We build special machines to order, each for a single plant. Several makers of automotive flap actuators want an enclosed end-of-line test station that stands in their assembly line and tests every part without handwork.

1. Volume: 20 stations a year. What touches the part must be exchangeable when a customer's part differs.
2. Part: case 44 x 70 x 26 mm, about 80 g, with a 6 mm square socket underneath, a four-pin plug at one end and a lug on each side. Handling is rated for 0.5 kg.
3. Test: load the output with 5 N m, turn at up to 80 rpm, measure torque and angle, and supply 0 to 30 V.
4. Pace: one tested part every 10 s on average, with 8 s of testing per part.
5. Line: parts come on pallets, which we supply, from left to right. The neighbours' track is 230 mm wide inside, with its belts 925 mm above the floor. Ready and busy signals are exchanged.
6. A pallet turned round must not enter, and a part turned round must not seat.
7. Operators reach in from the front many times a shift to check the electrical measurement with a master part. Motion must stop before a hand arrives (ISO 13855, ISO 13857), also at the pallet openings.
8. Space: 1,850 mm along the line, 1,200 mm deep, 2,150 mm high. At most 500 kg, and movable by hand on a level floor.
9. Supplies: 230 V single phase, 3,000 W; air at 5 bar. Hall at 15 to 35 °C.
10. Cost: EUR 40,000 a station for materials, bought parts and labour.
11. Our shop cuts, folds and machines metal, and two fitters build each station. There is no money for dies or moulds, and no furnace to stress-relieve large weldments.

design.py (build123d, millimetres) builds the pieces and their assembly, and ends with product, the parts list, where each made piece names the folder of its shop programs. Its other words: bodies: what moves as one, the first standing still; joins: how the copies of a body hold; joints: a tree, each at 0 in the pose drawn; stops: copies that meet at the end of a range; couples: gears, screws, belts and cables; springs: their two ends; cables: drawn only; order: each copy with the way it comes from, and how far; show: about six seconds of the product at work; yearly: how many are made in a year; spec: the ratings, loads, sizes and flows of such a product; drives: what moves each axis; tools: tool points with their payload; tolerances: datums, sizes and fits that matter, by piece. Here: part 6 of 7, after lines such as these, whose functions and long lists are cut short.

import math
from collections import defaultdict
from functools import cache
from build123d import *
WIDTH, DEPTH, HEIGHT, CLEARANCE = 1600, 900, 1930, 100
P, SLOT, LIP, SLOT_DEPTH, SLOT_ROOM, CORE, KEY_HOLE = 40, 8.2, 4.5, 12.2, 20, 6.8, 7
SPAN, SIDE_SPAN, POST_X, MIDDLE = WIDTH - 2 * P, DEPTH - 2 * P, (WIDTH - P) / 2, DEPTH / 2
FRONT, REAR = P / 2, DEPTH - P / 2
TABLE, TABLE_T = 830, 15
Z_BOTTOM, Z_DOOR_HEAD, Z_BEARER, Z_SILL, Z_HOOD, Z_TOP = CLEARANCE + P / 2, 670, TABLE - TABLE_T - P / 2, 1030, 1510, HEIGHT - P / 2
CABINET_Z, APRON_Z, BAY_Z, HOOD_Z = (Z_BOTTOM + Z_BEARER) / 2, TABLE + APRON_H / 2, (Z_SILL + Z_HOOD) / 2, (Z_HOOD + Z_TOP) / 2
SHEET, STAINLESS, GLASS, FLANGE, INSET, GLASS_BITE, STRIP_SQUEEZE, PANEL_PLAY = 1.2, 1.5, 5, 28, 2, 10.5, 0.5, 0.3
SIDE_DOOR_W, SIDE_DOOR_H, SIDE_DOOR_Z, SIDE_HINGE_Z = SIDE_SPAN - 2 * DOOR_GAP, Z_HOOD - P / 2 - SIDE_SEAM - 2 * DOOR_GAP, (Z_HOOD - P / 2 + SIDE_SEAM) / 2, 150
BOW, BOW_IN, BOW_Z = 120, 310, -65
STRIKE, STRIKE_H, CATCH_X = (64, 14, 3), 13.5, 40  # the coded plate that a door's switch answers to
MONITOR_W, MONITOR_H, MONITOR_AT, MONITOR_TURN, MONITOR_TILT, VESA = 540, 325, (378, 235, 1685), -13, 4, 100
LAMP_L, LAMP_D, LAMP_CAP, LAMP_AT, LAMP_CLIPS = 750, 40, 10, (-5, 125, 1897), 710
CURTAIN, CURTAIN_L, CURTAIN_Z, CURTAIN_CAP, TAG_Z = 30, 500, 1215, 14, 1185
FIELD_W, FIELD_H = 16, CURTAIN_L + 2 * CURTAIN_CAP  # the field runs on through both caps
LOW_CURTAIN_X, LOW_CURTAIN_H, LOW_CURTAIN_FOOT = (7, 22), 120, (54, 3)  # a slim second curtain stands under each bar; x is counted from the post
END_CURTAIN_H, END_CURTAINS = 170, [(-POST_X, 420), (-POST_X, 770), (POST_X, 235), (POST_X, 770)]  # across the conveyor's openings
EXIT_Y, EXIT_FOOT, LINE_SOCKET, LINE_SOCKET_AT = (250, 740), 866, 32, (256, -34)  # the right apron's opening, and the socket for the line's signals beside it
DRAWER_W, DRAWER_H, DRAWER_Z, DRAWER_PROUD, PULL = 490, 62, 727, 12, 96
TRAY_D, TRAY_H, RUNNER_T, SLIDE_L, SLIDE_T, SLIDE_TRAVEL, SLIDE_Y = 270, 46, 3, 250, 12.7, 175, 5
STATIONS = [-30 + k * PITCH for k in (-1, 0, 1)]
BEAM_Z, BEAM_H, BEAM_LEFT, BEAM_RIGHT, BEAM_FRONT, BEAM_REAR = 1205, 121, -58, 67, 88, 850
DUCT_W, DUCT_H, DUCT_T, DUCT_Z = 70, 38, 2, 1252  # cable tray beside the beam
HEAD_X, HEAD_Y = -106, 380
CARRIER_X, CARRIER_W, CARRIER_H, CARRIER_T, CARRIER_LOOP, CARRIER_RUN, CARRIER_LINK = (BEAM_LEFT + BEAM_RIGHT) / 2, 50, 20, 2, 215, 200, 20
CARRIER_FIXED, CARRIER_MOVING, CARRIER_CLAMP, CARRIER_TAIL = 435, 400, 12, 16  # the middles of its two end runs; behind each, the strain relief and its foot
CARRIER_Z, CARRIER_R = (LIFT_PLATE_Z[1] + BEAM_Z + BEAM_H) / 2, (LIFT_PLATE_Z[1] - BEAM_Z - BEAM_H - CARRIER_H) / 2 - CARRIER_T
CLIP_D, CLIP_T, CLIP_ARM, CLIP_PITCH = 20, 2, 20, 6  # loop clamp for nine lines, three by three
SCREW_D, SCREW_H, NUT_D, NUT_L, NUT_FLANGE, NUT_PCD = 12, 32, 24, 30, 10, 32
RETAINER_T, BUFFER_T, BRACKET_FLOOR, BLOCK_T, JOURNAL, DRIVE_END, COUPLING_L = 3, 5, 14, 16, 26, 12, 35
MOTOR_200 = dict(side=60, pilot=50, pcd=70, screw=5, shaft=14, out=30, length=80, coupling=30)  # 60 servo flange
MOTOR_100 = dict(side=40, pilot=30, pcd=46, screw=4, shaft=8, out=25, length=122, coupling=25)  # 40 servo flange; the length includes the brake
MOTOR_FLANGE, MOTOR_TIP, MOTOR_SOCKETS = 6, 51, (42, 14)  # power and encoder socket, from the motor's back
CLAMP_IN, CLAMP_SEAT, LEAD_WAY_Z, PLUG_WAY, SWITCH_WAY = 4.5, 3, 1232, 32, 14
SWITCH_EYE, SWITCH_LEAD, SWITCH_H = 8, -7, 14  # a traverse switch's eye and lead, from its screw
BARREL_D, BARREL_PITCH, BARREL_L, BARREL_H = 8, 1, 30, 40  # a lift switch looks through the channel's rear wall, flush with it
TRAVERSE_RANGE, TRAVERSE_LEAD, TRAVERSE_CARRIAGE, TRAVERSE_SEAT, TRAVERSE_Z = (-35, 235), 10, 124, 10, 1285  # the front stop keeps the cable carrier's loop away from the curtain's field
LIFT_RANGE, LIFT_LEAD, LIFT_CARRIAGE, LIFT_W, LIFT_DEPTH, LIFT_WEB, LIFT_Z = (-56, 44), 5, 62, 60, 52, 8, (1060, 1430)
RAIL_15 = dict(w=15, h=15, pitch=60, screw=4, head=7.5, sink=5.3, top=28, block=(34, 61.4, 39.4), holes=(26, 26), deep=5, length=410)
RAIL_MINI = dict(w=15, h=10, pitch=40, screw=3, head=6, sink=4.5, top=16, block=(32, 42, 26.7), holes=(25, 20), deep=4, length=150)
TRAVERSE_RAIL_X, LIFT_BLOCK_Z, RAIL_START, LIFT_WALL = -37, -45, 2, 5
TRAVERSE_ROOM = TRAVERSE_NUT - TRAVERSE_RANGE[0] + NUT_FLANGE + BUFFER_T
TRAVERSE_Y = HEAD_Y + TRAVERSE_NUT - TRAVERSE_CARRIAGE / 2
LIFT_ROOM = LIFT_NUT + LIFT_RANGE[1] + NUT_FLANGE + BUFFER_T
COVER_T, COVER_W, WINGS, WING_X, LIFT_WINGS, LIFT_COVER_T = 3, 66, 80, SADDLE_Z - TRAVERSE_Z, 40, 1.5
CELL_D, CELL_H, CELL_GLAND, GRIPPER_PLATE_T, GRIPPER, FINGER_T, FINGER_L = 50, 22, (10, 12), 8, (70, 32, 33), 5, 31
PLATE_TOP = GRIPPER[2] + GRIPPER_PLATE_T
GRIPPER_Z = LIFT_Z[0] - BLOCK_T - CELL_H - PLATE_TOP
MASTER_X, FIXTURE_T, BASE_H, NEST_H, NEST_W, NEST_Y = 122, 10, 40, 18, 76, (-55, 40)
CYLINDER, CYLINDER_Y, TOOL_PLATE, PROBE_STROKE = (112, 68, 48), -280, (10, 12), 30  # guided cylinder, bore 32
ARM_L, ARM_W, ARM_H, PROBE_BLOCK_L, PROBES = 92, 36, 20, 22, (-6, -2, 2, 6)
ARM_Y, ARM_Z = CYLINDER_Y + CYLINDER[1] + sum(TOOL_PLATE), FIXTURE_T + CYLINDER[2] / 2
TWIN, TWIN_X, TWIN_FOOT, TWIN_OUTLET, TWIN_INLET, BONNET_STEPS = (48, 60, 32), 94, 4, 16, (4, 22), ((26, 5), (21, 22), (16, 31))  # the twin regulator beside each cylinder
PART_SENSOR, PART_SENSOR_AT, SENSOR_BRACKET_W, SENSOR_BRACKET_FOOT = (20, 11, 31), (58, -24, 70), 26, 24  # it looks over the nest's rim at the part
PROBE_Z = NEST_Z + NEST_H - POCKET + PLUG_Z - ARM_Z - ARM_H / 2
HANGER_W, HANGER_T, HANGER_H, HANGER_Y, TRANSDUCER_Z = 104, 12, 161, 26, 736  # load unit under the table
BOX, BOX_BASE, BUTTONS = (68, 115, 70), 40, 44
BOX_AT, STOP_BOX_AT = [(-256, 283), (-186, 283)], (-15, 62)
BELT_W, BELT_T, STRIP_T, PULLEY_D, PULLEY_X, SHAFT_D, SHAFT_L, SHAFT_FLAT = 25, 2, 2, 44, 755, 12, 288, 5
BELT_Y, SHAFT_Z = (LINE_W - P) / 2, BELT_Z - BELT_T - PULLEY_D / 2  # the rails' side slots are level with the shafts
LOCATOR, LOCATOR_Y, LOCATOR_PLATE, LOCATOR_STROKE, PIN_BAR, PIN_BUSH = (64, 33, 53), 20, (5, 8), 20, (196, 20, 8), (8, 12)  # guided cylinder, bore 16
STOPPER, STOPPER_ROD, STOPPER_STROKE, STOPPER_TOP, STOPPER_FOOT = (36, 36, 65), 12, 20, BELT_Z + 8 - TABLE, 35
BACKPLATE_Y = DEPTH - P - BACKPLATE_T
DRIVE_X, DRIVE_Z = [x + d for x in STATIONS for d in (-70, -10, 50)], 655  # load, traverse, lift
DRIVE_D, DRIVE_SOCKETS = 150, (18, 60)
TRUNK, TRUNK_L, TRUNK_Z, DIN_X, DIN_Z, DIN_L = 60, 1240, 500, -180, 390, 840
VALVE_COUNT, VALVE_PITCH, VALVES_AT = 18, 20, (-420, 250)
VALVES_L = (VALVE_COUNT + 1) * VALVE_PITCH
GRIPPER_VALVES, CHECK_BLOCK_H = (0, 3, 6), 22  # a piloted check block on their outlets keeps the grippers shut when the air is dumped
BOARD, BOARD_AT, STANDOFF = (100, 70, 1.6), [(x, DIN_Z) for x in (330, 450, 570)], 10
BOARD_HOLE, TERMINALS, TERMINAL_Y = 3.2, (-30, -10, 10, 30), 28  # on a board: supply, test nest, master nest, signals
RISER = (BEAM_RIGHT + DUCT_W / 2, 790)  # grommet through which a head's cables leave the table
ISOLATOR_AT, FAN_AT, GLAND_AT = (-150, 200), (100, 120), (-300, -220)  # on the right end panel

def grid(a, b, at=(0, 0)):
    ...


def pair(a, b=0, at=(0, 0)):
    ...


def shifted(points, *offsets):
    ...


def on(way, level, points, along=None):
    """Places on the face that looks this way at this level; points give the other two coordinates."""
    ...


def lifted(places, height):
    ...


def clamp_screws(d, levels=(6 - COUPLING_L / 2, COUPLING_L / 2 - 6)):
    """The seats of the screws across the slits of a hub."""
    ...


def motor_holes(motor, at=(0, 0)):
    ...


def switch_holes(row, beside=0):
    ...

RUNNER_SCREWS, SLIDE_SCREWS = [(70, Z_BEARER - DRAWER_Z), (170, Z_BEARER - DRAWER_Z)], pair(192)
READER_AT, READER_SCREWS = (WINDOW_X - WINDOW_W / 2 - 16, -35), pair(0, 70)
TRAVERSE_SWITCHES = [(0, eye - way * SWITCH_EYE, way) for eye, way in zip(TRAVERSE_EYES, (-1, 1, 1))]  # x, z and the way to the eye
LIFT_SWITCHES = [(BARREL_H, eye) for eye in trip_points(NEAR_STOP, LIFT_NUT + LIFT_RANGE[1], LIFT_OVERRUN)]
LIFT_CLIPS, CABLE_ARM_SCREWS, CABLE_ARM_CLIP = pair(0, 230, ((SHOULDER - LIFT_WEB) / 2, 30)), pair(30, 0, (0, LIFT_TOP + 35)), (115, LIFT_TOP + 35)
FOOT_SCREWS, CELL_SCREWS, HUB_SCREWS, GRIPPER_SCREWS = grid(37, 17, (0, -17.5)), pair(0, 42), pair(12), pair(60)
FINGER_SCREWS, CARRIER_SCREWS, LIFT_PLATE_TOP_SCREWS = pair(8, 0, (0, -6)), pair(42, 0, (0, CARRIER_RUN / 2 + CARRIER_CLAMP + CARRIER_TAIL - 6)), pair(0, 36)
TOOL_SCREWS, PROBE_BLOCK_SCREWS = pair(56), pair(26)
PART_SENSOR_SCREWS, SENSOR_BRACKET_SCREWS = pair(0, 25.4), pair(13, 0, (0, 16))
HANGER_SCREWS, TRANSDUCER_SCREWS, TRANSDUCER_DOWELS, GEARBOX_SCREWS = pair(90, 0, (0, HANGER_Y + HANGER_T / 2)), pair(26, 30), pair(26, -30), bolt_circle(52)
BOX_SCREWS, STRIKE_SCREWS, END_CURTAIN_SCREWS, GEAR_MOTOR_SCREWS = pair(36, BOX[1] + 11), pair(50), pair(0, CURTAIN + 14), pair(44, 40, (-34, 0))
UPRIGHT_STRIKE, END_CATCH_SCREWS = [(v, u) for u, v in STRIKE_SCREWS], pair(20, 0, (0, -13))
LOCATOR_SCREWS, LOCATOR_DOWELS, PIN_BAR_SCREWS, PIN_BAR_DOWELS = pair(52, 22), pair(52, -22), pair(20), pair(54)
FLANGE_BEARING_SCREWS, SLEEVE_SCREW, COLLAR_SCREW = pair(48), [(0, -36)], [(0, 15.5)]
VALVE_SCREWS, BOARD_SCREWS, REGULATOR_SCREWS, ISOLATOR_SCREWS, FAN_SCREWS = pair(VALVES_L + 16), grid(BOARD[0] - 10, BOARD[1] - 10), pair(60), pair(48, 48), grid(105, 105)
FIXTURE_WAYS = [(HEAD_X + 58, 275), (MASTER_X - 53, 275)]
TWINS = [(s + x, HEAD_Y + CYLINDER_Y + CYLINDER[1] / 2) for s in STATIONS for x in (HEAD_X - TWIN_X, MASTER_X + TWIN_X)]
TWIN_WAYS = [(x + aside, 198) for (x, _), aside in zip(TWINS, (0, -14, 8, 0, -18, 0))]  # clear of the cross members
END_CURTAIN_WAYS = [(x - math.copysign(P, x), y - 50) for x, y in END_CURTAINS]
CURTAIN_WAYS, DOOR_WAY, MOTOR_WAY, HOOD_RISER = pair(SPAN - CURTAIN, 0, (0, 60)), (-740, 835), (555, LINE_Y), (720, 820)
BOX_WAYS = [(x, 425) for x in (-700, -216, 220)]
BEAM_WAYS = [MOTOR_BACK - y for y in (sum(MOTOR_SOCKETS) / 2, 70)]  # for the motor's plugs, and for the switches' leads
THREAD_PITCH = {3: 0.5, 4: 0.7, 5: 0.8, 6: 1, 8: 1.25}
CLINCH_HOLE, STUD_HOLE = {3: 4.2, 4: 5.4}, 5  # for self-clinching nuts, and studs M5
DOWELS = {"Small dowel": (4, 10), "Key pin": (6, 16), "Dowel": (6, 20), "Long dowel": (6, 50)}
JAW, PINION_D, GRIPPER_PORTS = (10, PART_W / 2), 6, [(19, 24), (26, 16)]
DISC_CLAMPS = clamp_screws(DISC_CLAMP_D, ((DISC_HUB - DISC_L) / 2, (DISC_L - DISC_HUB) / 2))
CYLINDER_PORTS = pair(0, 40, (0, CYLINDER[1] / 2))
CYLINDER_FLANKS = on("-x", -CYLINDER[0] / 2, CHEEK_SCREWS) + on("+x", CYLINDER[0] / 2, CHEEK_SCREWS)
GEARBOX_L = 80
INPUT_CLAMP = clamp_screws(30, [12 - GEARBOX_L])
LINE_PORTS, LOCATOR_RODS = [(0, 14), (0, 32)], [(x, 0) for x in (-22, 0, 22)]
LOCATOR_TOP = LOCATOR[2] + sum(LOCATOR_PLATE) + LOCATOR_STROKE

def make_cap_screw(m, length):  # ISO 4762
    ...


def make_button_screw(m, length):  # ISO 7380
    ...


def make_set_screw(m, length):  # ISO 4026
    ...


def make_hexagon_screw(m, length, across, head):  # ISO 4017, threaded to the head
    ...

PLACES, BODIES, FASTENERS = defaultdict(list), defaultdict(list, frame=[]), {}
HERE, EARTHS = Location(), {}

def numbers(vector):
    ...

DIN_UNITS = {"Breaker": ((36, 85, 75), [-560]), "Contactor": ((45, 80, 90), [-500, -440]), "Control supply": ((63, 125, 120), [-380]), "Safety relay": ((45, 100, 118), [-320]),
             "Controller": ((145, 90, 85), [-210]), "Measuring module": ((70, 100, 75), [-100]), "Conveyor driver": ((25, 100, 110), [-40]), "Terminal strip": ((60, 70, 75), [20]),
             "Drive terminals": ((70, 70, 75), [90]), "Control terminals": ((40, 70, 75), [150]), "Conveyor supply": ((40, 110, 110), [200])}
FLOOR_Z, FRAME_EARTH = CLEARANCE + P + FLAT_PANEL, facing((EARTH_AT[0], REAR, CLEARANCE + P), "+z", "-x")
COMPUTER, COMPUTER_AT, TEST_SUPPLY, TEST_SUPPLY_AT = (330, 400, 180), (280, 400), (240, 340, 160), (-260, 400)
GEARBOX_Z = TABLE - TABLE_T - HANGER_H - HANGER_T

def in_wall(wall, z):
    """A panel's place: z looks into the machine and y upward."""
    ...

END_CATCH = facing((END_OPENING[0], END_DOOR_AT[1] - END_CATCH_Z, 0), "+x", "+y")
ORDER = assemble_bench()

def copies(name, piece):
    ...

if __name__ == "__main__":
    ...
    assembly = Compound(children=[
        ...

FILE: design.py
        *copies("Button screw M5x10", make_button_screw(5, 10)),  # Button screw M5x10
        *copies("Button screw M5x12", make_button_screw(5, 12)),  # Button screw M5x12
        *copies("Button screw M5x16", make_button_screw(5, 16)),  # Button screw M5x16
        *copies("Button screw M6x16", make_button_screw(6, 16)),  # Button screw M6x16
        *copies("Button screw M6x20", make_button_screw(6, 20)),  # Button screw M6x20
        *copies("Button screw M8x16", make_button_screw(8, 16)),  # Button screw M8x16
        *copies("Button screw M8x20", make_button_screw(8, 20)),  # Button screw M8x20
        *copies("Cap screw M3x10", make_cap_screw(3, 10)),  # Cap screw M3x10
        *copies("Cap screw M3x12", make_cap_screw(3, 12)),  # Cap screw M3x12
        *copies("Cap screw M3x14", make_cap_screw(3, 14)),  # Cap screw M3x14
        *copies("Cap screw M3x30", make_cap_screw(3, 30)),  # Cap screw M3x30
        *copies("Cap screw M4x10", make_cap_screw(4, 10)),  # Cap screw M4x10
        *copies("Cap screw M4x12", make_cap_screw(4, 12)),  # Cap screw M4x12
        *copies("Cap screw M4x14", make_cap_screw(4, 14)),  # Cap screw M4x14
        *copies("Cap screw M4x16", make_cap_screw(4, 16)),  # Cap screw M4x16
        *copies("Cap screw M4x20", make_cap_screw(4, 20)),  # Cap screw M4x20
        *copies("Cap screw M4x25", make_cap_screw(4, 25)),  # Cap screw M4x25
        *copies("Cap screw M4x45", make_cap_screw(4, 45)),  # Cap screw M4x45
        *copies("Cap screw M5x14", make_cap_screw(5, 14)),  # Cap screw M5x14
        *copies("Cap screw M5x16", make_cap_screw(5, 16)),  # Cap screw M5x16
        *copies("Cap screw M5x20", make_cap_screw(5, 20)),  # Cap screw M5x20
        *copies("Cap screw M5x25", make_cap_screw(5, 25)),  # Cap screw M5x25
        *copies("Cap screw M6x12", make_cap_screw(6, 12)),  # Cap screw M6x12
        *copies("Cap screw M6x14", make_cap_screw(6, 14)),  # Cap screw M6x14
        *copies("Cap screw M6x16", make_cap_screw(6, 16)),  # Cap screw M6x16
        *copies("Cap screw M6x20", make_cap_screw(6, 20)),  # Cap screw M6x20
        *copies("Cap screw M6x25", make_cap_screw(6, 25)),  # Cap screw M6x25
        *copies("Cap screw M6x40", make_cap_screw(6, 40)),  # Cap screw M6x40
        *copies("Cap screw M6x50", make_cap_screw(6, 50)),  # Cap screw M6x50
        *copies("Cap screw M6x65", make_cap_screw(6, 65)),  # Cap screw M6x65
        *copies("Cap screw M8x30", make_cap_screw(8, 30)),  # Cap screw M8x30
        *copies("Set screw M4x4", make_set_screw(4, 4)),  # Set screw M4x4
        *copies("Set screw M5x6", make_set_screw(5, 6)),  # Set screw M5x6
        *copies("Set screw M5x8", make_set_screw(5, 8)),  # Set screw M5x8
        *copies("Hexagon screw M5x60", make_hexagon_screw(5, 60, 8, 3.5)),  # Hexagon screw M5x60
    ])


def made(material, finish, *names, **more):
    return {name: {"folder": name.lower().replace(" ", "_"), "material": material, "finish": finish, **more} for name in names}


def bought(sold_as, material, finish, grams, *threads, **more):
    return {"bought": sold_as, "material": material, "finish": finish, "grams": grams, **({"threads": sum(threads, [])} if threads else {}), **more}


def thread(places, d, depth, male=False, pitch=None):
    return [{"male": male, "d": d, "pitch": pitch or THREAD_PITCH[d], "from": numbers(p.position), "to": numbers((p * Pos(0, 0, -depth)).position)} for p in places]


def hub_thread(screws, m=3, length=7.5):
    return thread(lifted(screws, -CLAMP_SEAT - 0.5), m, length)


AXIS = [(0, 0)]
CREAM, BLACK, GREY, WHITE = "#d5d9c8 paint", "black plastic", "#8d9396 plastic", "#f2f3ef plastic"
CASTOR = "levelling castor GD-60F, wheel 50, plate 73 x 73, 250 kg"
HINGE = "zinc hinge for profile 40, 44 x 62"
SLIDE = "drawer ball slide 35 x 250 with tapped holes M4, opens 175"
SERVO_200 = "AC servo motor 230 V 200 W, 0.64 N m, 3000 rpm, flange 60, 17-bit encoder"
SERVO_100 = "AC servo motor 230 V 100 W, 0.32 N m, 3000 rpm, flange 40, 17-bit encoder, spring brake, 122 long"
SCREW_10, SCREW_5 = (f"ball screw and nut {SCREW_D} x {lead}, thread {room + 4} long, ends machined" for lead, room in ((TRAVERSE_LEAD, TRAVERSE_ROOM), (LIFT_LEAD, LIFT_ROOM)))
GUIDE_15, GUIDE_MINI = "profile rail 15 with two carriages, 410 long, 11.4 kN", "profile rail and carriage miniature 15, standard, 150 long, 4.61 kN"
TESTED = "automotive flap actuator, the part under test"
GEARBOX = "planetary gearbox 60, 10:1, 15 N m, clamping input 14"
CHAIN = "cable carrier chain 50 x 20, radius 45, with end brackets and strain-relief clamps"
TRANSDUCER = "rotary torque transducer 10 N m with 3600-count encoder"
AIR_GRIPPER = "parallel gripper air cylinder 16, jaws on rack and pinion, stroke 16, low body, with reed switches"
GUIDED = "guided air cylinder 32 x 30 with reed switches"
PINNING, STOPPING = "guided air cylinder 16 x 20 with reed switches", "stopper air cylinder 20 x 20, rod 12, for pallets to 10 kg at 20 m/min"
FLANGE_BEARING = "oval flanged bearing unit KFL001, shaft 12, bolts 48 apart"
GEAR_MOTOR = "worm gear motor 24 V 40 W, 60 rpm, 3 N m, hollow shaft 12 with a flat, with encoder"
START_BOX, STOP_BOX = "push button station 24 V, start and stop", "emergency stop station 24 V, 2 NC, with reset button"
MONITOR, LIGHT_CURTAIN = "monitor 24 inch 230 V 25 W, VESA 100", f"safety light curtain 24 V, type 4, 14 mm resolution, {FIELD_H} high, no blind zones, 12 ms, cascade host"

pieces = {
    **made("aluminium 6063-T6", "aluminium", "Front post", "Rear post", "Long rail", "Bearer rail", "Rear rail", "Cross rail", "Side rail", "Mullion", "Stud", "Strut", "Column", "Conveyor rail",
           "Conveyor tie", "Guide bar", "Base rail", "Conveyor side", "Beam ridge"),
    **made("PVC", BLACK, "Rail slot cover", "Post slot cover", "Hinge slot cover", "Short slot cover", flexible=True),
    **made("rubber EPDM", "#9aa0a2 rubber", "Glazing strip"),
    **made("HDPE", WHITE, "Slide strip"),
    **made("aluminium 6061-T6", "aluminium", "Castor plate", "Table", "Column cap", "Front cap", "End plate", "Traverse bracket", "End block", "Traverse carriage", "Lift bracket",
           "Lift foot", "Gripper plate", "Fixture plate", "Nest base", "Bearing spacer", "Load hanger", "Load shelf", "Pulley", "Pallet plate", "Monitor bar", "Pin bar", "Jack block",
           "Rear column cap", "Beam floor", "Beam roof", "Lift shield", "Finger", "Conveyor post"),
    **made("aluminium 6061-T6", "#555c66 anodised aluminium", "Traverse body", "Lift body", "Lift plate", "Lift carriage"),
    **made("aluminium 6061-T6", "#848c92 anodised aluminium", "Cylinder cheek"),
    **made("aluminium 6061-T6", "#3a1c26 anodised aluminium", "Saddle"),
    **made("aluminium 6061-T6", "black anodised aluminium", "Probe arm"),
    **made("aluminium 5052-H32", "aluminium", "Window frame", "Runner plate", "Rear cap", "Traverse cover", "Cable tray", "Carrier plate", "Lift cover",
           "Bearing plate", "Cable arm", "Beam wall", "Motor cover", "Head housing", "Slide guard", "Sensor bracket"),
    **made("steel DC01", CREAM, "Left end panel", "Right end panel", "Door", "End door"),
    **made("aluminium 5052-H32", CREAM, "Rear panel", "Cabinet floor", "Right apron", "Rear apron", "Hood side", "Hood back", "Hood wall", "Roof"),
    **made("stainless steel 304", "brushed stainless steel", "Ledge band", "Ledge top", "Ledge rib", "Ledge floor", "Drawer tray", "Drawer front", "Retainer"),
    **made("galvanised steel DX51D", "zinc steel", "Backplate"),
    **made("PC", "clear", "Side pane", "Rear pane", "Side door", "Window pane", "Left apron"),
    **made("acetal (POM)", BLACK, "Nest", "Probe block", "Nip guard"),
    **made("acetal (POM)", WHITE, "Pressing pad"),
    **made("phenolic laminate", "#5c1222 plastic", "Pallet block"),
    **made("alloy steel 42CrMo4", "blackened steel", "Spindle", "Bit"),
    **made("stainless steel 303", "stainless steel", "Conveyor shaft"),
    **made("spring steel", "steel", "Bit spring", "Pad spring"),
    **made("FR4", "green plastic", "Shunt board"),
    **made("PC", "clear", "Hood pane"),
    **made("aluminium 6063-T6", "aluminium", "Hood angle"),
    **made("PC", "clear", "Exit pane"),
    "Castor body": bought(CASTOR, "aluminium", "#e4e3da paint", 520),
    "Castor wheel": bought(CASTOR, "nylon", BLACK, 80),
    "Castor foot": bought(CASTOR, "steel", BLACK, 200),
    "Gusset": bought("die-cast corner bracket 55 x 55 x 38 for profile 40", "aluminium", "aluminium", 75),
    "Hinge frame leaf": bought(HINGE, "zinc", "zinc", 38),
    "Hinge door leaf": bought(HINGE, "zinc", "zinc", 34),
    "Recessed handle": bought("snap-in recessed handle for a cut-out of 28 x 96", "ABS", BLACK, 14),
    "Door catch": bought("magnetic door stop 40 N for profile 40 with coded safety switch 24 V, sheet doors", "PA6", BLACK, 25),
    "Side door catch": bought("magnetic door stop 40 N for profile 40 with coded safety switch 24 V", "PA6", BLACK, 24),
    "End door catch": bought("magnetic door stop 40 N for a sheet panel with coded safety switch 24 V", "PA6", BLACK, 32, thread(on("-y", SHEET, END_CATCH_SCREWS), 4, 11)),
    "Strike plate": bought("coded actuator and magnet keeper 64 x 14 x 3 for a safety door stop", "steel", "zinc steel", 16),
    "Bow handle": bought("bow handle 120, M5", "PA6-GF30", BLACK, 38, thread(on("-z", 0, pair(BOW)), 5, 12)),
    "Drawer pull": bought("bow handle 96, M4", "stainless steel", "chrome", 75, thread(on("-z", 0, pair(PULL)), 4, 12)),
    "Slide cabinet rail": bought(SLIDE, "steel", "zinc steel", 107, thread(on("-x", 0, SLIDE_SCREWS), 4, 5.5)),
    "Slide drawer rail": bought(SLIDE, "steel", "zinc steel", 81, thread(on("+x", SLIDE_T, SLIDE_SCREWS), 4, 7.1)),
    "Grommet": bought("rubber grommet 44 x 38 x 15", "rubber", "black rubber", 9),
    "Small grommet": bought("rubber grommet 22 x 16 x 15", "rubber", "black rubber", 4),
    "Tray grommet": bought("rubber grommet 44 x 38 x 2", "rubber", "black rubber", 4),
    "Beam grommet": bought("rubber grommet 14 x 11 x 5", "rubber", "black rubber", 1),
    "Plug grommet": bought("rubber grommet 32 x 26 x 5", "rubber", "black rubber", 4),
    "Panel grommet": bought("rubber grommet 25 x 19 x 1.2", "rubber", "#d5d9d2 rubber", 1.5),
    "Servo 200 W case": bought(SERVO_200, "aluminium", "black paint", 650),
    "Servo 200 W rotor": bought(SERVO_200, "steel", "bright steel", 250),
    "Motor plug": bought("angled keyed plug of a made-up servo lead", "PBT-GF30", BLACK, 9),
    "Servo 100 W case": bought(SERVO_100, "aluminium", "black paint", 450),
    "Servo 100 W rotor": bought(SERVO_100, "steel", "bright steel", 100),
    "Traverse screw": bought(SCREW_10, "bearing steel", "bright steel", 380, thread(on("+z", -16, AXIS), 10, JOURNAL - 16, True, 1)),
    "Traverse nut": bought(SCREW_10, "bearing steel", "grey steel", 137),
    "Lift screw": bought(SCREW_5, "bearing steel", "bright steel", 185, thread(on("+z", -16, AXIS), 10, JOURNAL - 16, True, 1)),
    "Lift nut": bought(SCREW_5, "bearing steel", "grey steel", 137),
    "Traverse rail": bought(GUIDE_15, "bearing steel", "ground steel", 592),
    "Traverse guide block": bought(GUIDE_15, "bearing steel", "ground steel", 180, thread(on("+y", RAIL_15["top"], grid(*RAIL_15["holes"])), 4, RAIL_15["deep"])),

    "Lift rail": bought(GUIDE_MINI, "bearing steel", "ground steel", 159),
    "Lift guide block": bought(GUIDE_MINI, "bearing steel", "ground steel", 59, thread(on("+y", RAIL_MINI["top"], grid(*RAIL_MINI["holes"])), 3, RAIL_MINI["deep"])),
    "Bearing 7000 inner ring": bought("angular contact ball bearing 7000, 10 x 26 x 8", "bearing steel", "ground steel", 6),
    "Bearing 7000 outer ring": bought("angular contact ball bearing 7000, 10 x 26 x 8", "bearing steel", "ground steel", 14),
    **{f"Bearing {size} {part} ring": {"bought": f"BEARING {size}"} for size in ("608", "6001") for part in ("inner", "outer")},
    "Circlip 8": bought("shaft circlip DIN 471 8 x 0.8, groove 7.6 x 0.9", "spring steel", "blackened spring steel", 0.24, flexible=True),
    "Circlip 12": bought("shaft circlip DIN 471 12 x 1, groove 11.5 x 1.1", "spring steel", "blackened spring steel", 0.5, flexible=True),
    "Lock nut": bought("bearing lock nut RN10, M10 x 1", "steel", "blackened steel", 10, thread(on("+z", 0, AXIS), 10, 8, pitch=1)),
    "Buffer": bought("self-adhesive urethane buffer ring 24 x 14 x 5", "TPU", "#d8892a plastic", 2),
    "Traverse coupling": bought("clamping jaw coupling 30 x 35, bores 14 and 8", "aluminium", "aluminium", 50, hub_thread(clamp_screws(30))),
    "Lift coupling": bought("clamping jaw coupling 25 x 35, bores 8 and 8", "aluminium", "aluminium", 35, hub_thread(clamp_screws(25))),
    "Lower disc coupling": bought("clamping double diaphragm coupling 44 x 48, 13.5 N m, 27 peak, bores 14 and 12", "aluminium", "aluminium", 165, hub_thread(DISC_CLAMPS, 4, 12.5)),
    "Upper disc coupling": bought("clamping double diaphragm coupling 44 x 48, 13.5 N m, 27 peak, bores 12 and 12", "aluminium", "aluminium", 165, hub_thread(DISC_CLAMPS, 4, 12.5)),
    "Limit switch": bought("inductive switch 24 V, PNP, normally closed, 4 mm on all metals", "PBT-GF30", "#d8892a plastic", 10),
    "Lift switch": bought("inductive switch M8 x 1, flush, 24 V, PNP, normally closed, 2 mm on all metals", "stainless steel", "stainless steel", 9,
                          thread(on("-z", 0, AXIS), BARREL_D, BARREL_L - 5, True, BARREL_PITCH)),
    "Switch nut": {"bought": "ISO4035 M8x1"},
    "Carrier bend": bought(CHAIN, "nylon", BLACK, 150),
    "Carrier end": bought(CHAIN, "nylon", BLACK, 50),
    "Carrier clamp": bought(CHAIN, "nylon", BLACK, 12),
    "Cable clip": bought("moulded loop clamp for a cable bundle of 20, 12 wide, for a screw M5", "PA6", BLACK, 2.5),
    "Load cell": bought("pancake load cell 1000 N, safe to 1500 N, 50 x 22", "aluminium", "stainless steel", 130, thread(on("-z", 0, HUB_SCREWS), 4, 11)),
    "Gripper body": bought(AIR_GRIPPER, "aluminium", "aluminium", 220, thread(on("+z", GRIPPER[2], GRIPPER_SCREWS), 4, 10)),
    "Gripper jaw": bought(AIR_GRIPPER, "stainless steel", "grey steel", 30, thread(on("+x", JAW[1], FINGER_SCREWS), 3, 8)),
    "Gripper pinion": bought(AIR_GRIPPER, "steel", "grey steel", 1),
    "Shoulder screw": bought("shoulder screw 6 x 40, M5, ISO 7379, 12.9", "steel", "blackened steel", 13, thread(on("+z", 0, AXIS), 5, 9.5, True)),
    "Guide bush": bought("wrapped composite bush 6 x 8 x 10", "steel", "grey steel", 1.6),
    "Actuator": bought(TESTED, "PBT-GF30", BLACK, 77),
    "Actuator output": bought(TESTED, "acetal (POM)", WHITE, 3),
    "Guided cylinder body": bought(GUIDED, "aluminium", "aluminium", 900, thread(on("+z", CYLINDER[2], CYLINDER_PORTS), 5, 5), thread(CYLINDER_FLANKS, 6, 10)),
    "Guided cylinder plate": bought(GUIDED, "steel", "grey steel", 650, thread(on("+y", CYLINDER[1] + sum(TOOL_PLATE), shifted(TOOL_SCREWS, (0, CYLINDER[2] / 2))), 6, 12)),
    "Air elbow": bought("push-in elbow with exhaust throttle, M5, hose 4", "brass", "chrome", 7, thread(on("+z", 0, AXIS), 5, 3.5, True)),
    "Twin regulator": bought("twin miniature pressure regulator with reverse flow, push-in 4, set to 1.2 bar under sealed caps", "aluminium", "#5a6064 paint", 185),
    "Part sensor": bought("photoelectric sensor 24 V, 20 x 11 x 31, background suppression at 50 mm", "PBT-GF30", BLACK, 10, thread(on("+y", PART_SENSOR[1] / 2, PART_SENSOR_SCREWS), 3, PART_SENSOR[1])),
    "Spring probe": bought("spring test probe 5 A, 1.5 N, cup tip, in its press-in socket for a hole of 2.5", "brass", "gold", 1),
    "Gearbox case": bought(GEARBOX, "steel", "grey steel", 750, thread(on("+z", 0, GEARBOX_SCREWS) + on("-z", -GEARBOX_L, motor_holes(MOTOR_200)), 5, 12)),
    "Gearbox output": bought(GEARBOX, "steel", "bright steel", 170),
    "Gearbox input": bought(GEARBOX, "steel", "bright steel", 80, hub_thread(INPUT_CLAMP)),
    "Transducer case": bought(TRANSDUCER, "aluminium", "#2b5fa8 paint", 250, thread(on("+y", HANGER_Y, TRANSDUCER_SCREWS), 4, 10)),
    "Transducer shaft": bought(TRANSDUCER, "stainless steel", "bright steel", 110),
    "Belt": bought(f"accumulation belt {BELT_W} x {BELT_T}, polyester carcass, low-friction fabric on both faces, finger splice", "TPU", "#55605c rubber", 190),
    "Flange bearing housing": bought(FLANGE_BEARING, "zinc", "zinc", 55),
    "Flange bearing ring": bought(FLANGE_BEARING, "bearing steel", "ground steel", 20, thread(on("+y", 9.5, COLLAR_SCREW), 4, 3.5)),
    "Gear motor case": bought(GEAR_MOTOR, "aluminium", "dark grey paint", 1300, thread(on("-z", TABLE - SHAFT_Z, GEAR_MOTOR_SCREWS), 6, 12)),
    "Gear motor sleeve": bought(GEAR_MOTOR, "steel", "bright steel", 180, thread(on("+z", 11, SLEEVE_SCREW), 5, 6)),
    "Locator body": bought(PINNING, "aluminium", "aluminium", 260, thread(on("-z", 0, LOCATOR_SCREWS), 4, 12), thread(on("-y", -LOCATOR[1] / 2, LINE_PORTS), 5, 4.5)),
    "Locator rod": bought(PINNING, "steel", "grey steel", 180, thread(on("+z", LOCATOR_TOP, PIN_BAR_SCREWS), 4, LOCATOR_PLATE[1])),
    "Stopper body": bought(STOPPING, "aluminium", "aluminium", 180, thread(on("-y", -STOPPER[1] / 2, LINE_PORTS), 5, 4.5)),
    "Stopper rod": bought(STOPPING, "steel", "chrome", 70),
    "Pallet sensor": bought("photoelectric sensor 24 V, M12 x 1, background suppression at 70 mm", "brass", "chrome", 30, thread(on("+z", 25, AXIS), 12, 52, True, 1)),
    "Sensor nut": {"bought": "ISO4035 M12x1"},
    "Locating pin": bought("hardened taper locating pin 7.9 x 10.5, shank 6 s6", "steel", "ground steel", 5),
    "Pin bush": bought("hardened bush DIN 179, 8 x 12 n6 x 10", "steel", "ground steel", 5),
    "Start box base": bought(START_BOX, "ABS", BLACK, 70),
    "Start box lid": bought(START_BOX, "ABS", WHITE, 50),
    "Green button": bought(START_BOX, "PC", "#1f9c6c plastic", 35),
    "Red button": bought(START_BOX, "PC", "#c03048 plastic", 35),
    "Stop box base": bought(STOP_BOX, "ABS", BLACK, 70),
    "Stop box lid": bought(STOP_BOX, "ABS", WHITE, 50),
    "Reset button": bought(STOP_BOX, "PC", "#e6b450 plastic", 35),
    "Stop button": bought(STOP_BOX, "PC", "#d8323c plastic", 55),
    "Keyboard": bought("compact wireless keyboard", "ABS", "#23252b plastic", 380),
    "Mouse": bought("wireless mouse", "ABS", BLACK, 85),
    "Monitor case": bought(MONITOR, "ABS", BLACK, 2400, thread(on("+y", 40, grid(VESA, VESA)), 4, 10)),
    "Monitor screen": bought(MONITOR, "PC", "#b4c2e6 plastic", 600),
    "Monitor arm": bought("monitor wall arm, VESA 100", "aluminium", "black paint", 650),
    "Code reader": bought("fixed bar code reader, USB", "ABS", BLACK, 90, thread(on("+z", 0, READER_SCREWS), 4, 9)),
    "Tube lamp": bought("LED machine tube lamp 24 V 18 W, 40 x 750", "PC", "#dfe5e6 plastic", 520),
    "Lamp clip": bought("spring clip for a tube of 40", "PA6", GREY, 12, thread(on("+z", HEIGHT - LAMP_AT[2], AXIS), 5, 12)),
    "Curtain bar": bought(LIGHT_CURTAIN, "aluminium", "#d9962e paint", 480),
    "Curtain window": bought(LIGHT_CURTAIN, "acrylic", BLACK, 20),
    "Curtain cap": bought(LIGHT_CURTAIN, "PA6-GF30", BLACK, 20),
    "Low curtain": bought(f"sender or receiver of a slim safety light curtain 24 V, type 4, 14 mm resolution, {LOW_CURTAIN_H} long, no blind zone at its top, 4 ms, cascade guest, on its foot",
                          "aluminium", "aluminium", 100),
    "End curtain": bought("sender or receiver of a safety light curtain 24 V, type 4, 14 mm resolution, field 70 high, with muting, on its stand", "aluminium", "aluminium", 220),
    "Tag holder": bought("self-adhesive tag holder 36 x 90", "ABS", BLACK, 15),
    "Ring terminal": bought("crimp ring for an earth wire of 2.5 mm2, M5", "copper", "zinc", 1.5),
    "Contact washer": bought("toothed contact washer M5, 16 x 1.2", "spring steel", "zinc steel", 1.7),
    "Servo drive": bought("servo drive 230 V 200 W, 1.6 A, 5.8 A peak, with 24 V logic input, brake output, braking resistor and safe torque off", "PC-ABS V0", "#30343a plastic", 780),
    "Wiring duct": bought("slotted wiring duct 60 x 60, 1240 long", "PVC", GREY, 480),
    "Duct lid": bought("lid for a wiring duct of 60, 1240 long", "PVC", GREY, 190, flexible=True),
    "DIN rail": bought("DIN rail TS 35 x 7.5, 840 long", "steel", "zinc steel", 285),
    "Breaker": bought("circuit breaker 230 V C16, two poles, 30 mA", "PA6 V0", WHITE, 220),
    "Contactor": bought("contactor 18 A with mirror contact, coil 24 V", "PA6 V0", GREY, 350),
    "Control supply": bought("DIN rail power supply 230 V to 24 V 10 A with four fused outputs", "aluminium", "aluminium", 1000),
    "Safety relay": bought("configurable safety relay 24 V, 20 safe inputs, 4 safe outputs, with muting by process gating", "PA6 V0", "#e8c322 plastic", 240),
    "Controller": bought("programmable motion controller 24 V, 80 inputs, 32 outputs", "PC-ABS V0", "#30343a plastic", 650),
    "Measuring module": bought("acquisition module 24 V, 16 analogue inputs, 3 counters, 3 LIN ports", "PC-ABS V0", GREY, 300),
    "Conveyor driver": bought("DC motor driver 24 V 5 A with adjustable current limit and safe torque off", "PA6 V0", GREY, 150),
    "Terminal strip": bought("finger-safe terminal block set 230 V 24 A with earth bar", "PA6 V0", GREY, 180),
    "Drive terminals": bought("finger-safe distribution blocks 230 V 24 A, twelve ways each for line, neutral and earth", "PA6 V0", GREY, 200),
    "Control terminals": bought("distribution blocks 24 V, twelve ways for each pole", "PA6 V0", GREY, 110),
    "Conveyor supply": bought("DIN rail power supply 230 V to 24 V 5 A", "aluminium", "aluminium", 500),
    "Valve terminal": bought("valve terminal with eighteen 5/2 valves 24 V, three with a piloted check block on the outlets", "aluminium", "aluminium", 3060),
    "Air service unit": bought("filter regulator G1/4 with gauge, pressure switch and dump valve 24 V", "aluminium", "#c9ccc8 paint", 620, thread(on("-z", 0, REGULATOR_SCREWS), 4, 9)),
    "Isolator": bought("panel main switch 230 V 20 A, two poles", "PC V0", "#d8323c plastic", 210, thread(on("+z", 0, ISOLATOR_SCREWS), 4, 8)),
    "Fan": bought("axial fan 120 x 25, 24 V 4 W", "PBT-GF30", BLACK, 160),
    "Air union": bought("bulkhead push-in union M16 x 1, hose 8", "brass", BLACK, 30, thread(on("+z", 12, AXIS), 16, 12, True, 1)),
    "Union nut": bought("lock nut M16 x 1", "brass", "chrome", 3.5, thread(on("+z", 4, AXIS), 16, 4, pitch=1)),
    "Cable gland": bought("cable gland M20 x 1.5", "PA6", GREY, 12, thread(on("+z", 12, AXIS), 20, 12, True, 1.5)),
    "Gland nut": bought("lock nut M20 x 1.5", "PA6", GREY, 2, thread(on("+z", 5, AXIS), 20, 5, pitch=1.5)),
    "Line socket": bought("keyed panel socket 24 V, 12 poles, M32 x 1.5", "PA6", BLACK, 28, thread(on("+z", 12, AXIS), LINE_SOCKET, 12, True, 1.5)),
    "Socket nut": bought("lock nut M32 x 1.5", "PA6", BLACK, 5, thread(on("+z", 7, AXIS), LINE_SOCKET, 7, pitch=1.5)),
    "Computer": bought("industrial PC 230 V 250 W", "steel", "dark grey paint", 7500),
    "Test supply": bought("programmable power supply 230 V, three channels of 0 to 30 V 5 A", "steel", "#c9ccc8 paint", 7000),
    "Standoff": bought("board pillar M3 x 10, male and female", "brass", "brass", 2, thread(on("+z", 0, AXIS), 3, 6, True), thread(on("+z", STANDOFF, AXIS), 3, 7)),
    **{f"Hammer nut M{m}": bought(f"hammer nut for profile 40, slot 8, M{m}, steel", "mild steel", "zinc steel", 4.6, thread(on("+z", 2.2, AXIS), m, 7.2)) for m in (5, 6)},
    "Nut M4": {"bought": "ISO4032 M4"},
    "Nut M5": {"bought": "ISO4032 M5"},
    "Locking nut M5": {"bought": "ISO7040 M5"},
    "Pane washer": bought("large washer ISO7093 M5, 15 x 1, zinc steel", "mild steel", "zinc steel", 1.2),
    **{f"Clinch nut M{m}": {"bought": f"CLINCH M{m}"} for m in CLINCH_HOLE},
    **dict.fromkeys(("Earth stud", "Door stud"), {"bought": "STUD M5x10", "finish": CREAM}),
    **{name: {"bought": f"ISO2338 {d}x{length}"} for name, (d, length) in DOWELS.items()},
    "Cross pin": bought("hardened dowel pin 3 m6 x 16, steel, ISO 8734", "steel", "ground steel", 0.9),
    **FASTENERS,
}

# Supply rails and circuits
#   230 V 16 A: cord 3 x 2.5 mm2 > gland > isolator > breaker > terminal strip with the earth bar > computer, monitor, test supply, control supply.
#   Earth: the bar > a wire each for backplate, frame, table, floor, every panel, apron and cabinet door, the roof, and each beam with its tray.
#   230 V 16 A for the drives: breaker > two contactors in series > drive terminals > 3 x 1.5 mm2 to each of nine servo drives of 1.6 A, 5.8 A peak, and to the conveyor supply.
#   24 V 5 A, behind the contactors: conveyor supply > conveyor driver > gear motor.
#   24 V 10 A in four fused branches, always on: control supply > controller, safety relay, measuring module, lamp, fan, and by the control terminals the logic and brake output of each servo drive.
#   0 to 30 V 5 A, one channel a station: test supply > shunt board, fused at 1.5 A > probes of the test nest and of the master nest.
#   Air, 5 bar: union > service unit with dump valve > valve terminal > two hoses to each cylinder and gripper; a twin regulator gives each probe cylinder 1.2 bar, and a piloted check block keeps the air in each gripper's closing hose.
#   Load, traverse and lift motor: power lead 4 x 0.75 mm2 and encoder lead to its own drive; the lift's power lead has the brake's pair.
#   Limit, reed and pressure switches, pallet and part sensors and start buttons: a lead each to the controller, which works the valves, the drives' bus and the conveyor driver.
#   A green button only marks its nest as loaded; nothing moves until the curtain is clear and the cycle is started at the keyboard.
#   Load cells, torque transducers and shunt boards: a screened lead each to the measuring module.
#   Line socket: one lead to the controller, for the ready and busy signals of the machines before and after.
#   Low curtain: a cascade lead from each half to the front curtain's bar above it; the two fields switch one pair of outputs.
#   Front and end curtains > safety relay > at once the dump valve and the controller's quick stop, 25 ms later safe torque off of the servo drives and the conveyor driver.
#   Stop button and the four door switches > safety relay > the same, and both contactors; without torque the lift brakes close.
#   An end curtain is muted while a pallet fills its opening, on two signals to the safety relay: the controller's, at the hand-over, and the break of the field right after it.
#   The reset button only closes the contactors again; torque and air return at the start, with all curtains clear.
cables = []
POWER, ENCODER, SIGNAL, MAINS, HOSE, FEED, EARTH = "black rubber", "#2c3a32 rubber", "#55595c rubber", "#1c1c1e rubber", "#e9ecea rubber", "#1f4fb0 rubber", "#7fb52c rubber"
UNDER_TABLE, DRIVE_FACE, DRIVE_FOOT = Z_BEARER - 33, BACKPLATE_Y - DRIVE_D, DRIVE_Z - 70
DUCT_SLOTS, DUCT_LANES, TAKEN = range(-600, 601, 20), range(BACKPLATE_Y - 15, BACKPLATE_Y - 55, -6), set()
VALVES, TORQUE_OFF = iter(range(VALVE_COUNT)), DRIVE_SOCKETS[1] - 12


def lay(d, finish, *route):
    """A cable along these corners, each (x, y, z) or (x, y, z, radius); a name says which body carries those that follow."""
    body, corners = "frame", []
    for item in route:
        if isinstance(item, str):
            body = item
        elif not corners or Vector(item[:3]) != corners[-1][1]:
            corners.append((body, Vector(item[:3]), (*item, 4 * d)[3]))
    legs = [(b[1] - a[1]).normalized() for a, b in zip(corners, corners[1:])]
    through = []
    for (body, corner, radius), before, after in zip(corners, legs[:1] + legs, legs + legs[-1:]):
        tangent = radius * math.tan(math.radians(before.get_angle(after)) / 2)
        for point, way in ((corner - before * tangent, before), (corner + after * tangent, after)):
            if not through or math.dist(through[-1][1], point) > 0.5:
                through.append([body, numbers(point), numbers(way)])
    cables.append({"d": d, "finish": finish, "through": through})


def terminals(unit, copy=0):
    (width, height, _), xs = DIN_UNITS[unit]
    return [(x, DIN_Z + height / 2) for x in DUCT_SLOTS if abs(x - xs[copy]) < width / 2]


def lower_terminal(unit, level, beside=0, lane=3):
    (_, height, _), (x, *_) = DIN_UNITS[unit]
    return [(x + beside, DUCT_LANES[lane], z) for z in (level, DIN_Z - height / 2)]


def drops(near, level):
    """The slots of the duct between the drives, the nearest first."""
    return [(x, level) for x in sorted(DUCT_SLOTS, key=lambda x: abs(x - near)) if all(abs(x - drive_x) > 25 for drive_x in DRIVE_X)]


def duct(d, entries, exits):
    """Through the wiring duct, in the first lane that is free at both slots."""
    a, b, y = next((a, b, y) for a in entries for b in exits for y in DUCT_LANES
                   if not 0 < abs(a[0] - b[0]) < 8 * d and not TAKEN & {(x, y, z > TRUNK_Z) for x, z in (a, b)})
    TAKEN.update((x, y, z > TRUNK_Z) for x, z in (a, b))
    level = TRUNK_Z + (len(cables) % 5 - 2) * max(8 - d, 0)
    return [(a[0], y, a[1]), (a[0], y, level), (b[0], y, level), (b[0], y, b[1])]


def below(d, x, y, exits):
    """From a way in the table to a terminal."""
    if y > DRIVE_FACE:
        return [(x, y, UNDER_TABLE), *duct(d, drops(x, DRIVE_FOOT), exits)]
    return [(x, y, UNDER_TABLE), (x, max(y, HEAD_Y + 100), UNDER_TABLE), *duct(d, drops(x, UNDER_TABLE), exits)]


def to_valve(x, y, valve, port):
    valve_x, lane = VALVES_AT[0] + VALVE_PITCH * (valve - (VALVE_COUNT - 1) / 2) + 4.5 * port, 615 + 4.2 * valve
    return [(x, y, UNDER_TABLE - 8), (x, lane, UNDER_TABLE - 8), (x, lane, 560 - 5 * port), (valve_x, lane, 330 - 5 * port), (valve_x, lane, VALVES_AT[1]), (valve_x, BACKPLATE_Y - 58 - CHECK_BLOCK_H * (valve in GRIPPER_VALVES), VALVES_AT[1])]


def drive_socket(drive_x, k, rise=0):
    x, z = drive_x + (k - 0.5) * DRIVE_SOCKETS[0], DRIVE_Z - DRIVE_SOCKETS[1] / 2 + rise
    return [(x, DRIVE_FACE - 30, z), (x, DRIVE_FACE, z)]


def to_drive(x, y, drive_x, k, rise):
    turn, socket = drive_socket(drive_x, k, rise)
    return [(x, y, turn[2]), (x + 20, *turn[1:]), turn, socket]


MOTOR_LEADS = [(6, POWER), (5, ENCODER)]


def wire_head(n, x):
    """Up the lift in its clips, in a free loop to the carrier's clamp, and through carrier, tray and the table's grommet."""
    head_x, bed, lift_drive = x + HEAD_X, x + HEAD_X - SCREW_H, DRIVE_X[3 * n - 1]
    origin = LIFT_Z[0] + LIFT_ROOM
    upper_clip, lower_clip = (origin - z for _, z in LIFT_CLIPS)

    def climbing(u, v, level):
        """u and v: a line's place among the nine."""
        middle = CLIP_D / 2 + CLIP_T
        return [(bed + LIFT_CLIPS[0][0] + CLIP_ARM + CLIP_PITCH * u, HEAD_Y + LIFT_W / 2 + middle - CLIP_PITCH * v, z) for z in (level, upper_clip + 20)]

    def leaving(u, v, lead):
        at = (bed - LIFT_WEB - LIFT_COVER_T + CLIP_D / 2 + CLIP_T + CLIP_PITCH * u, origin - CABLE_ARM_CLIP[1] + CLIP_ARM + CLIP_PITCH * v)
        return at[0], HEAD_Y + CABLE_ARM_CLIP[0] - lead, at[1]

    def down(start, lane, riser):
        lane_x, turn, (rx, ry) = x + CARRIER_X + lane, CARRIER_MOVING + CARRIER_RUN / 2 + 65 + lane, riser
        upper, lower, front = CARRIER_Z + CARRIER_R, CARRIER_Z - CARRIER_R, CARRIER_LOOP - CARRIER_R
        return [f"lift {n}", *start, (start[-1][0], turn, start[-1][2]), f"traverse {n}", (lane_x, turn, upper),
                f"carrier bend {n}", (lane_x, front, upper, CARRIER_R), (lane_x, front, lower, CARRIER_R), "frame", (lane_x, 580, lower),
                (lane_x, 620, lower + 10), (rx, 700, lower + 10), (rx, ry, DUCT_Z + DUCT_H)]

    def riser(u, v):
        return x + RISER[0] + u, RISER[1] + v

    motor_top = origin + MOTOR_TIP + MOTOR_100["out"] + MOTOR_100["length"]
    for k, (d, finish) in enumerate(MOTOR_LEADS):
        way, start = riser(3.5 + 7 * k, -7), [(head_x, HEAD_Y + y, motor_top - MOTOR_SOCKETS[k]) for y in (30, 55)]
        lay(d, finish, *down([*start, leaving(1, k, 18)], 6 * k - 7, way), *to_drive(*way, lift_drive, k, 15 - 10 * k))
    valve = next(VALVES)
    for port, (u, z), place in zip((1, -1), GRIPPER_PORTS, ((-1, 0), (0, -1))):
        way, start = riser(2.5 * port, -14), [(head_x + u, HEAD_Y + y, GRIPPER_Z + z) for y in (12, 62)]
        lay(4, HOSE, *down([*start, *climbing(*place, lower_clip - 22), leaving(*place, 60)], 2.25 * port - 15, way), *to_valve(*way, valve, port))
    sensors = [((head_x + 12, HEAD_Y + 13, GRIPPER_Z + 28), 42, lower_clip - 22, "Controller"),
               ((head_x + CELL_GLAND[0], HEAD_Y + 32, GRIPPER_Z + PLATE_TOP + CELL_GLAND[1]), 20, lower_clip - 18, "Measuring module")]
    sensors += [((bed + y, HEAD_Y + LIFT_W / 2 - LIFT_WALL + BARREL_L, origin - z), 22, origin - z + 55, "Controller") for y, z in LIFT_SWITCHES]
    for k, ((at, out, level, unit), place) in enumerate(zip(sensors, ((-1, 1), (0, 1), (1, -1), (0, 0), (-1, -1)))):
        way, start = riser(5 * k - 10, 2), [at, (at[0], at[1] + out, at[2]), *climbing(*place, level), leaving(*place, 60)]
        lay(3, SIGNAL, *down(start, 3.5 + 3.5 * k, way), *below(3, *way, terminals(unit)))


def wire_traverse(n, x):
    """Out of the beam's side, under the tray."""
    screw_x, out, gathered = x + TRAVERSE_SEAT - SCREW_H, x + BEAM_RIGHT + 28, TABLE + 80
    for k, (d, finish) in enumerate(MOTOR_LEADS):
        side, way = 2 * k - 1, (x + RISER[0] - 10.5 + 7 * k, RISER[1] - 7)
        lay(d, finish, (screw_x + 9.5, BEAM_WAYS[0] + 9 * side, TRAVERSE_Z - 45), (out, BEAM_WAYS[0] + 4 * side, LEAD_WAY_Z), (*way, gathered), *to_drive(*way, DRIVE_X[3 * n - 2], k, -5 - 10 * k))
    for k, (_, along) in enumerate(switch_holes(TRAVERSE_SWITCHES, SWITCH_LEAD)):
        y, way, inside, level = TRAVERSE_Y - along, (x + RISER[0] + 5 * k - 5, RISER[1] + 8), x + TRAVERSE_SEAT + 24 + 3.5 * k, LEAD_WAY_Z + 3.5 * (k - 1)
        lay(3, SIGNAL, (x + TRAVERSE_SEAT, y, TRAVERSE_Z), (inside, y, TRAVERSE_Z), (inside, BEAM_WAYS[1], level), (out + 4 * k, BEAM_WAYS[1], level), (*way, gathered),
            *below(3, *way, terminals("Controller")))


def board_terminal(n, k):
    return [(BOARD_AT[n - 1][0] + TERMINALS[k], DIN_Z + TERMINAL_Y)]


def wire_table(n, x):
    top, tails = TABLE + FIXTURE_T + CYLINDER[2], (HEAD_Y + ARM_Y + ARM_L - 26, TABLE + ARM_Z + ARM_H / 2 + PROBE_Z)
    for k, (body, middle, hand) in enumerate([(f"probes {n}", x + HEAD_X, 1), (f"master probes {n}", x + MASTER_X, -1)]):
        (wx, wy), = shifted([FIXTURE_WAYS[k]], (x, 0))
        (rx, ry), (feed_x, feed_y), valve = TWINS[2 * n - 2 + k], TWIN_WAYS[2 * n - 2 + k], next(VALVES)
        outlet, inlet, level = rx + hand * TWIN_OUTLET, ry + TWIN[1] / 2 + TWIN_INLET[0], TABLE + TWIN_INLET[1]
        for port, (_, y) in zip((1, -1), shifted(CYLINDER_PORTS, (0, HEAD_Y + CYLINDER_Y))):
            lay(4, HOSE, (middle - 11 * hand, y, top + 8), (outlet, y, top + 8), (outlet, y, TABLE + TWIN[2] + TWIN_INLET[0]))
            lay(4, HOSE, (rx + 5 * port, inlet, level), (rx + 5 * port, inlet + 7, level), (feed_x + 2.5 * port, feed_y, level), *to_valve(feed_x + 2.5 * port, feed_y, valve, port))
        eye = (middle + hand * PART_SENSOR_AT[0], HEAD_Y + PART_SENSOR_AT[1] - PART_SENSOR[1] / 2)
        lay(3, SIGNAL, (*eye, TABLE + PART_SENSOR_AT[2] - PART_SENSOR[2] / 2), (*eye, level), (wx, wy - 3, level), *below(3, wx, wy - 3, terminals("Controller")))
        way = (wx + 3 * hand, wy + 3)
        lay(3, SIGNAL, (middle + 18 * hand, 150, top - 4), (middle + 18 * hand, 150, top + 22), (*way, top + 22), *below(3, *way, terminals("Controller")))
        way, loop = (wx - 2.5 * hand, wy + 3), tails[1] + 42
        for u in PROBES:
            lay(1.2, POWER, body, *[(middle + share * u, tails[0] - back, tails[1]) for share, back in ((1, 0), (1, 4), (0.2, 14), (0.2, 20))])
        lay(4, POWER, body, (middle, tails[0] - 20, tails[1]), (middle, tails[0] - 40, tails[1]), (middle, tails[0] - 40, loop), "frame", (*way, loop), *below(4, *way, board_terminal(n, 1 + k)))
    for (u, v), (wx, wy) in zip(shifted(BOX_AT, (x, BOX[1] / 2 + 8)), pair(6, 0, BOX_WAYS[n - 1])):
        level = TABLE + BOX_BASE / 2
        lay(4, SIGNAL, (u, v, level), (u, v + 25, level), (wx, wy, level), *below(4, wx, wy, terminals("Controller")))
    for k, (d, finish) in enumerate(MOTOR_LEADS):
        z = GEARBOX_Z - GEARBOX_L - MOTOR_200["length"] + MOTOR_SOCKETS[k]
        lay(d, finish, (x + HEAD_X, HEAD_Y + 40, z), (x + HEAD_X, HEAD_Y + 120, z), *drive_socket(DRIVE_X[3 * n - 3], k))
    lay(4, SIGNAL, (x + HEAD_X + 30, HEAD_Y, TRANSDUCER_Z), (x, HEAD_Y, TRANSDUCER_Z), *duct(4, drops(x, TRANSDUCER_Z), terminals("Measuring module")))


def behind(at, size, u, level):
    """Out of the back of an instrument."""
    return [(at[0] + u, at[1] + size[1] / 2 + y, level) for y in (0, 110)]

def wire_cabinet():
    right = in_wall("right", CABINET_Z)
    (wall, cord_y, cord_z), (_, switch_y, switch_z), (_, fan_y, fan_z) = (tuple((right * Pos(*at)).position) for at in (GLAND_AT, ISOLATOR_AT, FAN_AT))
    lay(9, MAINS, (wall + 70, DEPTH + 150, 4.5), (wall + 70, cord_y + 40, 4.5), (wall + 70, cord_y, cord_z), (wall - 95, cord_y, cord_z), (wall - 95, switch_y, switch_z - 5), (wall - 48, switch_y, switch_z - 5))
    lay(9, MAINS, (wall - 48, switch_y, switch_z + 5), (wall - 95, switch_y, switch_z + 5), *duct(9, drops(wall, switch_z + 5), terminals("Breaker")))
    for y, finish in ((fan_y + 36, "red rubber"), (fan_y + 40, POWER)):
        lay(1.5, finish, (wall - 12, y, fan_z + 60), (wall - 12, y, fan_z + 120), *duct(1.5, drops(wall, fan_z + 120), terminals("Control supply")))
    links = [(7, MAINS, ("Breaker",), ("Contactor", 0)), (7, MAINS, ("Contactor", 0), ("Contactor", 1)), (7, MAINS, ("Breaker",), ("Terminal strip",)), (7, MAINS, ("Terminal strip",), ("Control supply",))]
    links += [(7, MAINS, ("Contactor", 1), ("Drive terminals",)), (7, MAINS, ("Drive terminals",), ("Conveyor supply",)), (3, EARTH, ("Terminal strip",), ("Drive terminals",))]
    links += [(5, POWER, ("Conveyor supply",), ("Conveyor driver",))]
    links += [(4, SIGNAL, ("Control supply",), (unit,)) for unit in ("Safety relay", "Controller", "Measuring module", "Control terminals")]
    links += [(3, SIGNAL, ("Safety relay",), other) for other in (("Contactor", 0), ("Contactor", 1), ("Controller",), ("Conveyor driver",))] + [(3, SIGNAL, ("Controller",), ("Conveyor driver",))]
    for d, finish, first, second in links:
        lay(d, finish, *duct(d, terminals(*first), terminals(*second)))
    for x in DRIVE_X:
        inlet = [(slot, DRIVE_FOOT) for slot in DUCT_SLOTS if abs(slot - x) <= 10]
        lay(7, MAINS, *duct(7, terminals("Drive terminals"), inlet))
        lay(3, SIGNAL, *duct(3, terminals("Control terminals"), inlet))
    for first, second in zip(DRIVE_X, DRIVE_X[1:]):
        lay(4, ENCODER, *reversed(drive_socket(first, 1, DRIVE_SOCKETS[1])), *drive_socket(second, 0, DRIVE_SOCKETS[1]))
        lay(3, SIGNAL, *reversed(drive_socket(first, 1, TORQUE_OFF)), *drive_socket(second, 0, TORQUE_OFF))
    turn, socket = drive_socket(DRIVE_X[0], 0, TORQUE_OFF)
    lay(3, SIGNAL, socket, turn, (turn[0] - 45, *turn[1:]), *duct(3, drops(-wall, turn[2]), terminals("Safety relay")))
    turn, socket = drive_socket(DRIVE_X[-1], 1, DRIVE_SOCKETS[1])
    lay(4, ENCODER, socket, turn, (turn[0] + 80, *turn[1:]), *duct(4, drops(wall, turn[2]), terminals("Controller")))
    lay(6, SIGNAL, (VALVES_AT[0] + VALVES_L / 2, BACKPLATE_Y - 22, VALVES_AT[1] + 20), *lower_terminal("Controller", VALVES_AT[1] + 20, 40))
    for d, finish, unit, u, level in ((7, MAINS, "Terminal strip", -120, 200), (5, ENCODER, "Measuring module", -80, 230), (5, ENCODER, "Controller", -60, 215)):
        lay(d, finish, *behind(COMPUTER_AT, COMPUTER, u, level), *lower_terminal(unit, level, 20))
    lay(7, MAINS, *behind(TEST_SUPPLY_AT, TEST_SUPPLY, 90, 270), *lower_terminal("Terminal strip", 270))
    lay(5, ENCODER, *behind(TEST_SUPPLY_AT, TEST_SUPPLY, 90, 170), *reversed(behind(COMPUTER_AT, COMPUTER, -120, 170)))
    for n in (1, 2, 3):
        level = 175 + 8 * n
        lay(5, POWER, *behind(TEST_SUPPLY_AT, TEST_SUPPLY, 30 * n - 60, level), *duct(5, [(240, level)], board_terminal(n, 0)))
        lay(4, SIGNAL, *duct(4, board_terminal(n, 3), terminals("Measuring module")))


def from_ring(name, reach=45):
    """Out of the barrel of an earth terminal."""
    return [tuple((EARTHS[name] * Pos(x, 0, 2.6)).position) for x in (12, reach)]


def wire_earth():
    for name, beside, lane in (("backplate", 10, 3), ("frame", -15, 3), ("Cabinet floor-1", 0, 6), ("Rear panel-1", 25, 0), ("Left end panel-1", -25, 6), ("Right end panel-1", 25, 6)):
        start, (x, y, z) = from_ring(name)
        round_the_stud = [(x, DUCT_LANES[lane], z)] * (name == "Rear panel-1")
        lay(3, EARTH, start, (x, y, z), *round_the_stud, *lower_terminal("Terminal strip", z, beside, lane))
    for body, name, k in (("left door", "Door-1", -1), ("right door", "Door-2", 1)):  # each with a hanging loop for the door's swing
        start, (x, y, z) = from_ring(name)
        side, level = k * (SPAN / 2 - 20), FLOOR_Z + 3
        lay(3, EARTH, body, start, (x, y, z), (x, 50, z - 40), "frame", (x, 90, level), (side, 160, level), (side, 785, level), (k * 60, 785, level), *lower_terminal("Terminal strip", level, 12 * k, 6))
    start, (x, y, z) = from_ring("End door-1")
    lay(3, EARTH, "end door", start, (x, y, z), (x + 45, y, z - 40), "frame", (x + 85, y, level), (x + 85, 778, level), (-60, 778, level), *lower_terminal("Terminal strip", level, -6, 6))
    start, (x, y, z) = from_ring("table")
    lay(3, EARTH, start, (x, y, z), *below(3, x, y, terminals("Terminal strip")))
    for name, place, drop in (("Hood wall-1", (-1, -1), 0), ("Hood side-1", (-1, 1), 0), ("Hood side-2", (1, -1), 0), ("Hood back-1", (0, 1), 0), ("Roof-1", (1, 1), 60)):
        start, (x, y, z) = from_ring(name)
        lay(3, EARTH, start, (x, y, z), *down_from_hood(3, z - drop, *place, terminals("Terminal strip")))
    ways = {f"beam {n}": (x + RISER[0], RISER[1] + 14) for n, x in enumerate(STATIONS, 1)}
    ways |= zip(("Rear apron-1", "Right apron-1"), pair(28, 0, HOOD_RISER))
    for name, way in ways.items():
        start, (x, y, z) = from_ring(name)
        lay(3, EARTH, start, (x, y, z), (*way, z), *below(3, *way, terminals("Terminal strip")))


def wire_guards():
    for x, y in CURTAIN_WAYS:
        back, cap, aside = FRONT + CURTAIN / 2, CURTAIN_Z - (CURTAIN_L + CURTAIN_CAP) / 2, math.copysign(6, x)  # both leads lie behind the field
        lay(4, POWER, (x - aside, back, cap), (x - aside, y, cap), (x, y, TABLE + 25), *below(4, x, y, terminals("Safety relay")))
        lay(4, POWER, (x, back, cap), (x, y - 7, cap), (x, y - 7, cap - 50), (x, back, cap - 50))
    lay(4, SIGNAL, (*STOP_BOX_AT, TABLE - TABLE_T - 6), *below(4, *STOP_BOX_AT, terminals("Safety relay")))
    for (x, y), way in zip(END_CURTAINS, END_CURTAIN_WAYS):
        lay(4, POWER, (x - math.copysign(CURTAIN / 2, x), y, TABLE + 30), (*way, TABLE + 30), (*way, DRIVE_FOOT - 20), *duct(4, drops(x, DRIVE_FOOT - 20), terminals("Safety relay")))
    for k in (-1, 1):
        x, level, across = k * CATCH_X, CLEARANCE + P + STRIKE_H, VALVES_AT[1] + 65 - 3 * k
        lay(4, SIGNAL, (x, FRONT + 16, level), (x, 770, level), (x, 770, across), *lower_terminal("Safety relay", across, -8 * k))
    level = SIDE_DOOR_Z + BOW_Z
    for (x, y), (_, start) in zip(pair(4, 0, DOOR_WAY), pair(0, 4, (0, DEPTH - P - 12))):  # the side door's two channels
        lay(3, SIGNAL, (16 - POST_X, start, level), (x, start, level), (x, y, level - 60), (x, y, DRIVE_FOOT - 30), *duct(3, drops(x, DRIVE_FOOT - 30), terminals("Safety relay")))
    x, y, z = (in_wall("left", CABINET_Z) * END_CATCH * Pos(0, 22, -12)).position
    lay(4, SIGNAL, (x, y, z), (x + 70, y, z), (x + 70, y, FLOOR_Z + 9), (x + 70, 760, FLOOR_Z + 9), (x + 70, 760, TRUNK_Z + 60), *duct(4, drops(x, TRUNK_Z + 60), terminals("Safety relay")))
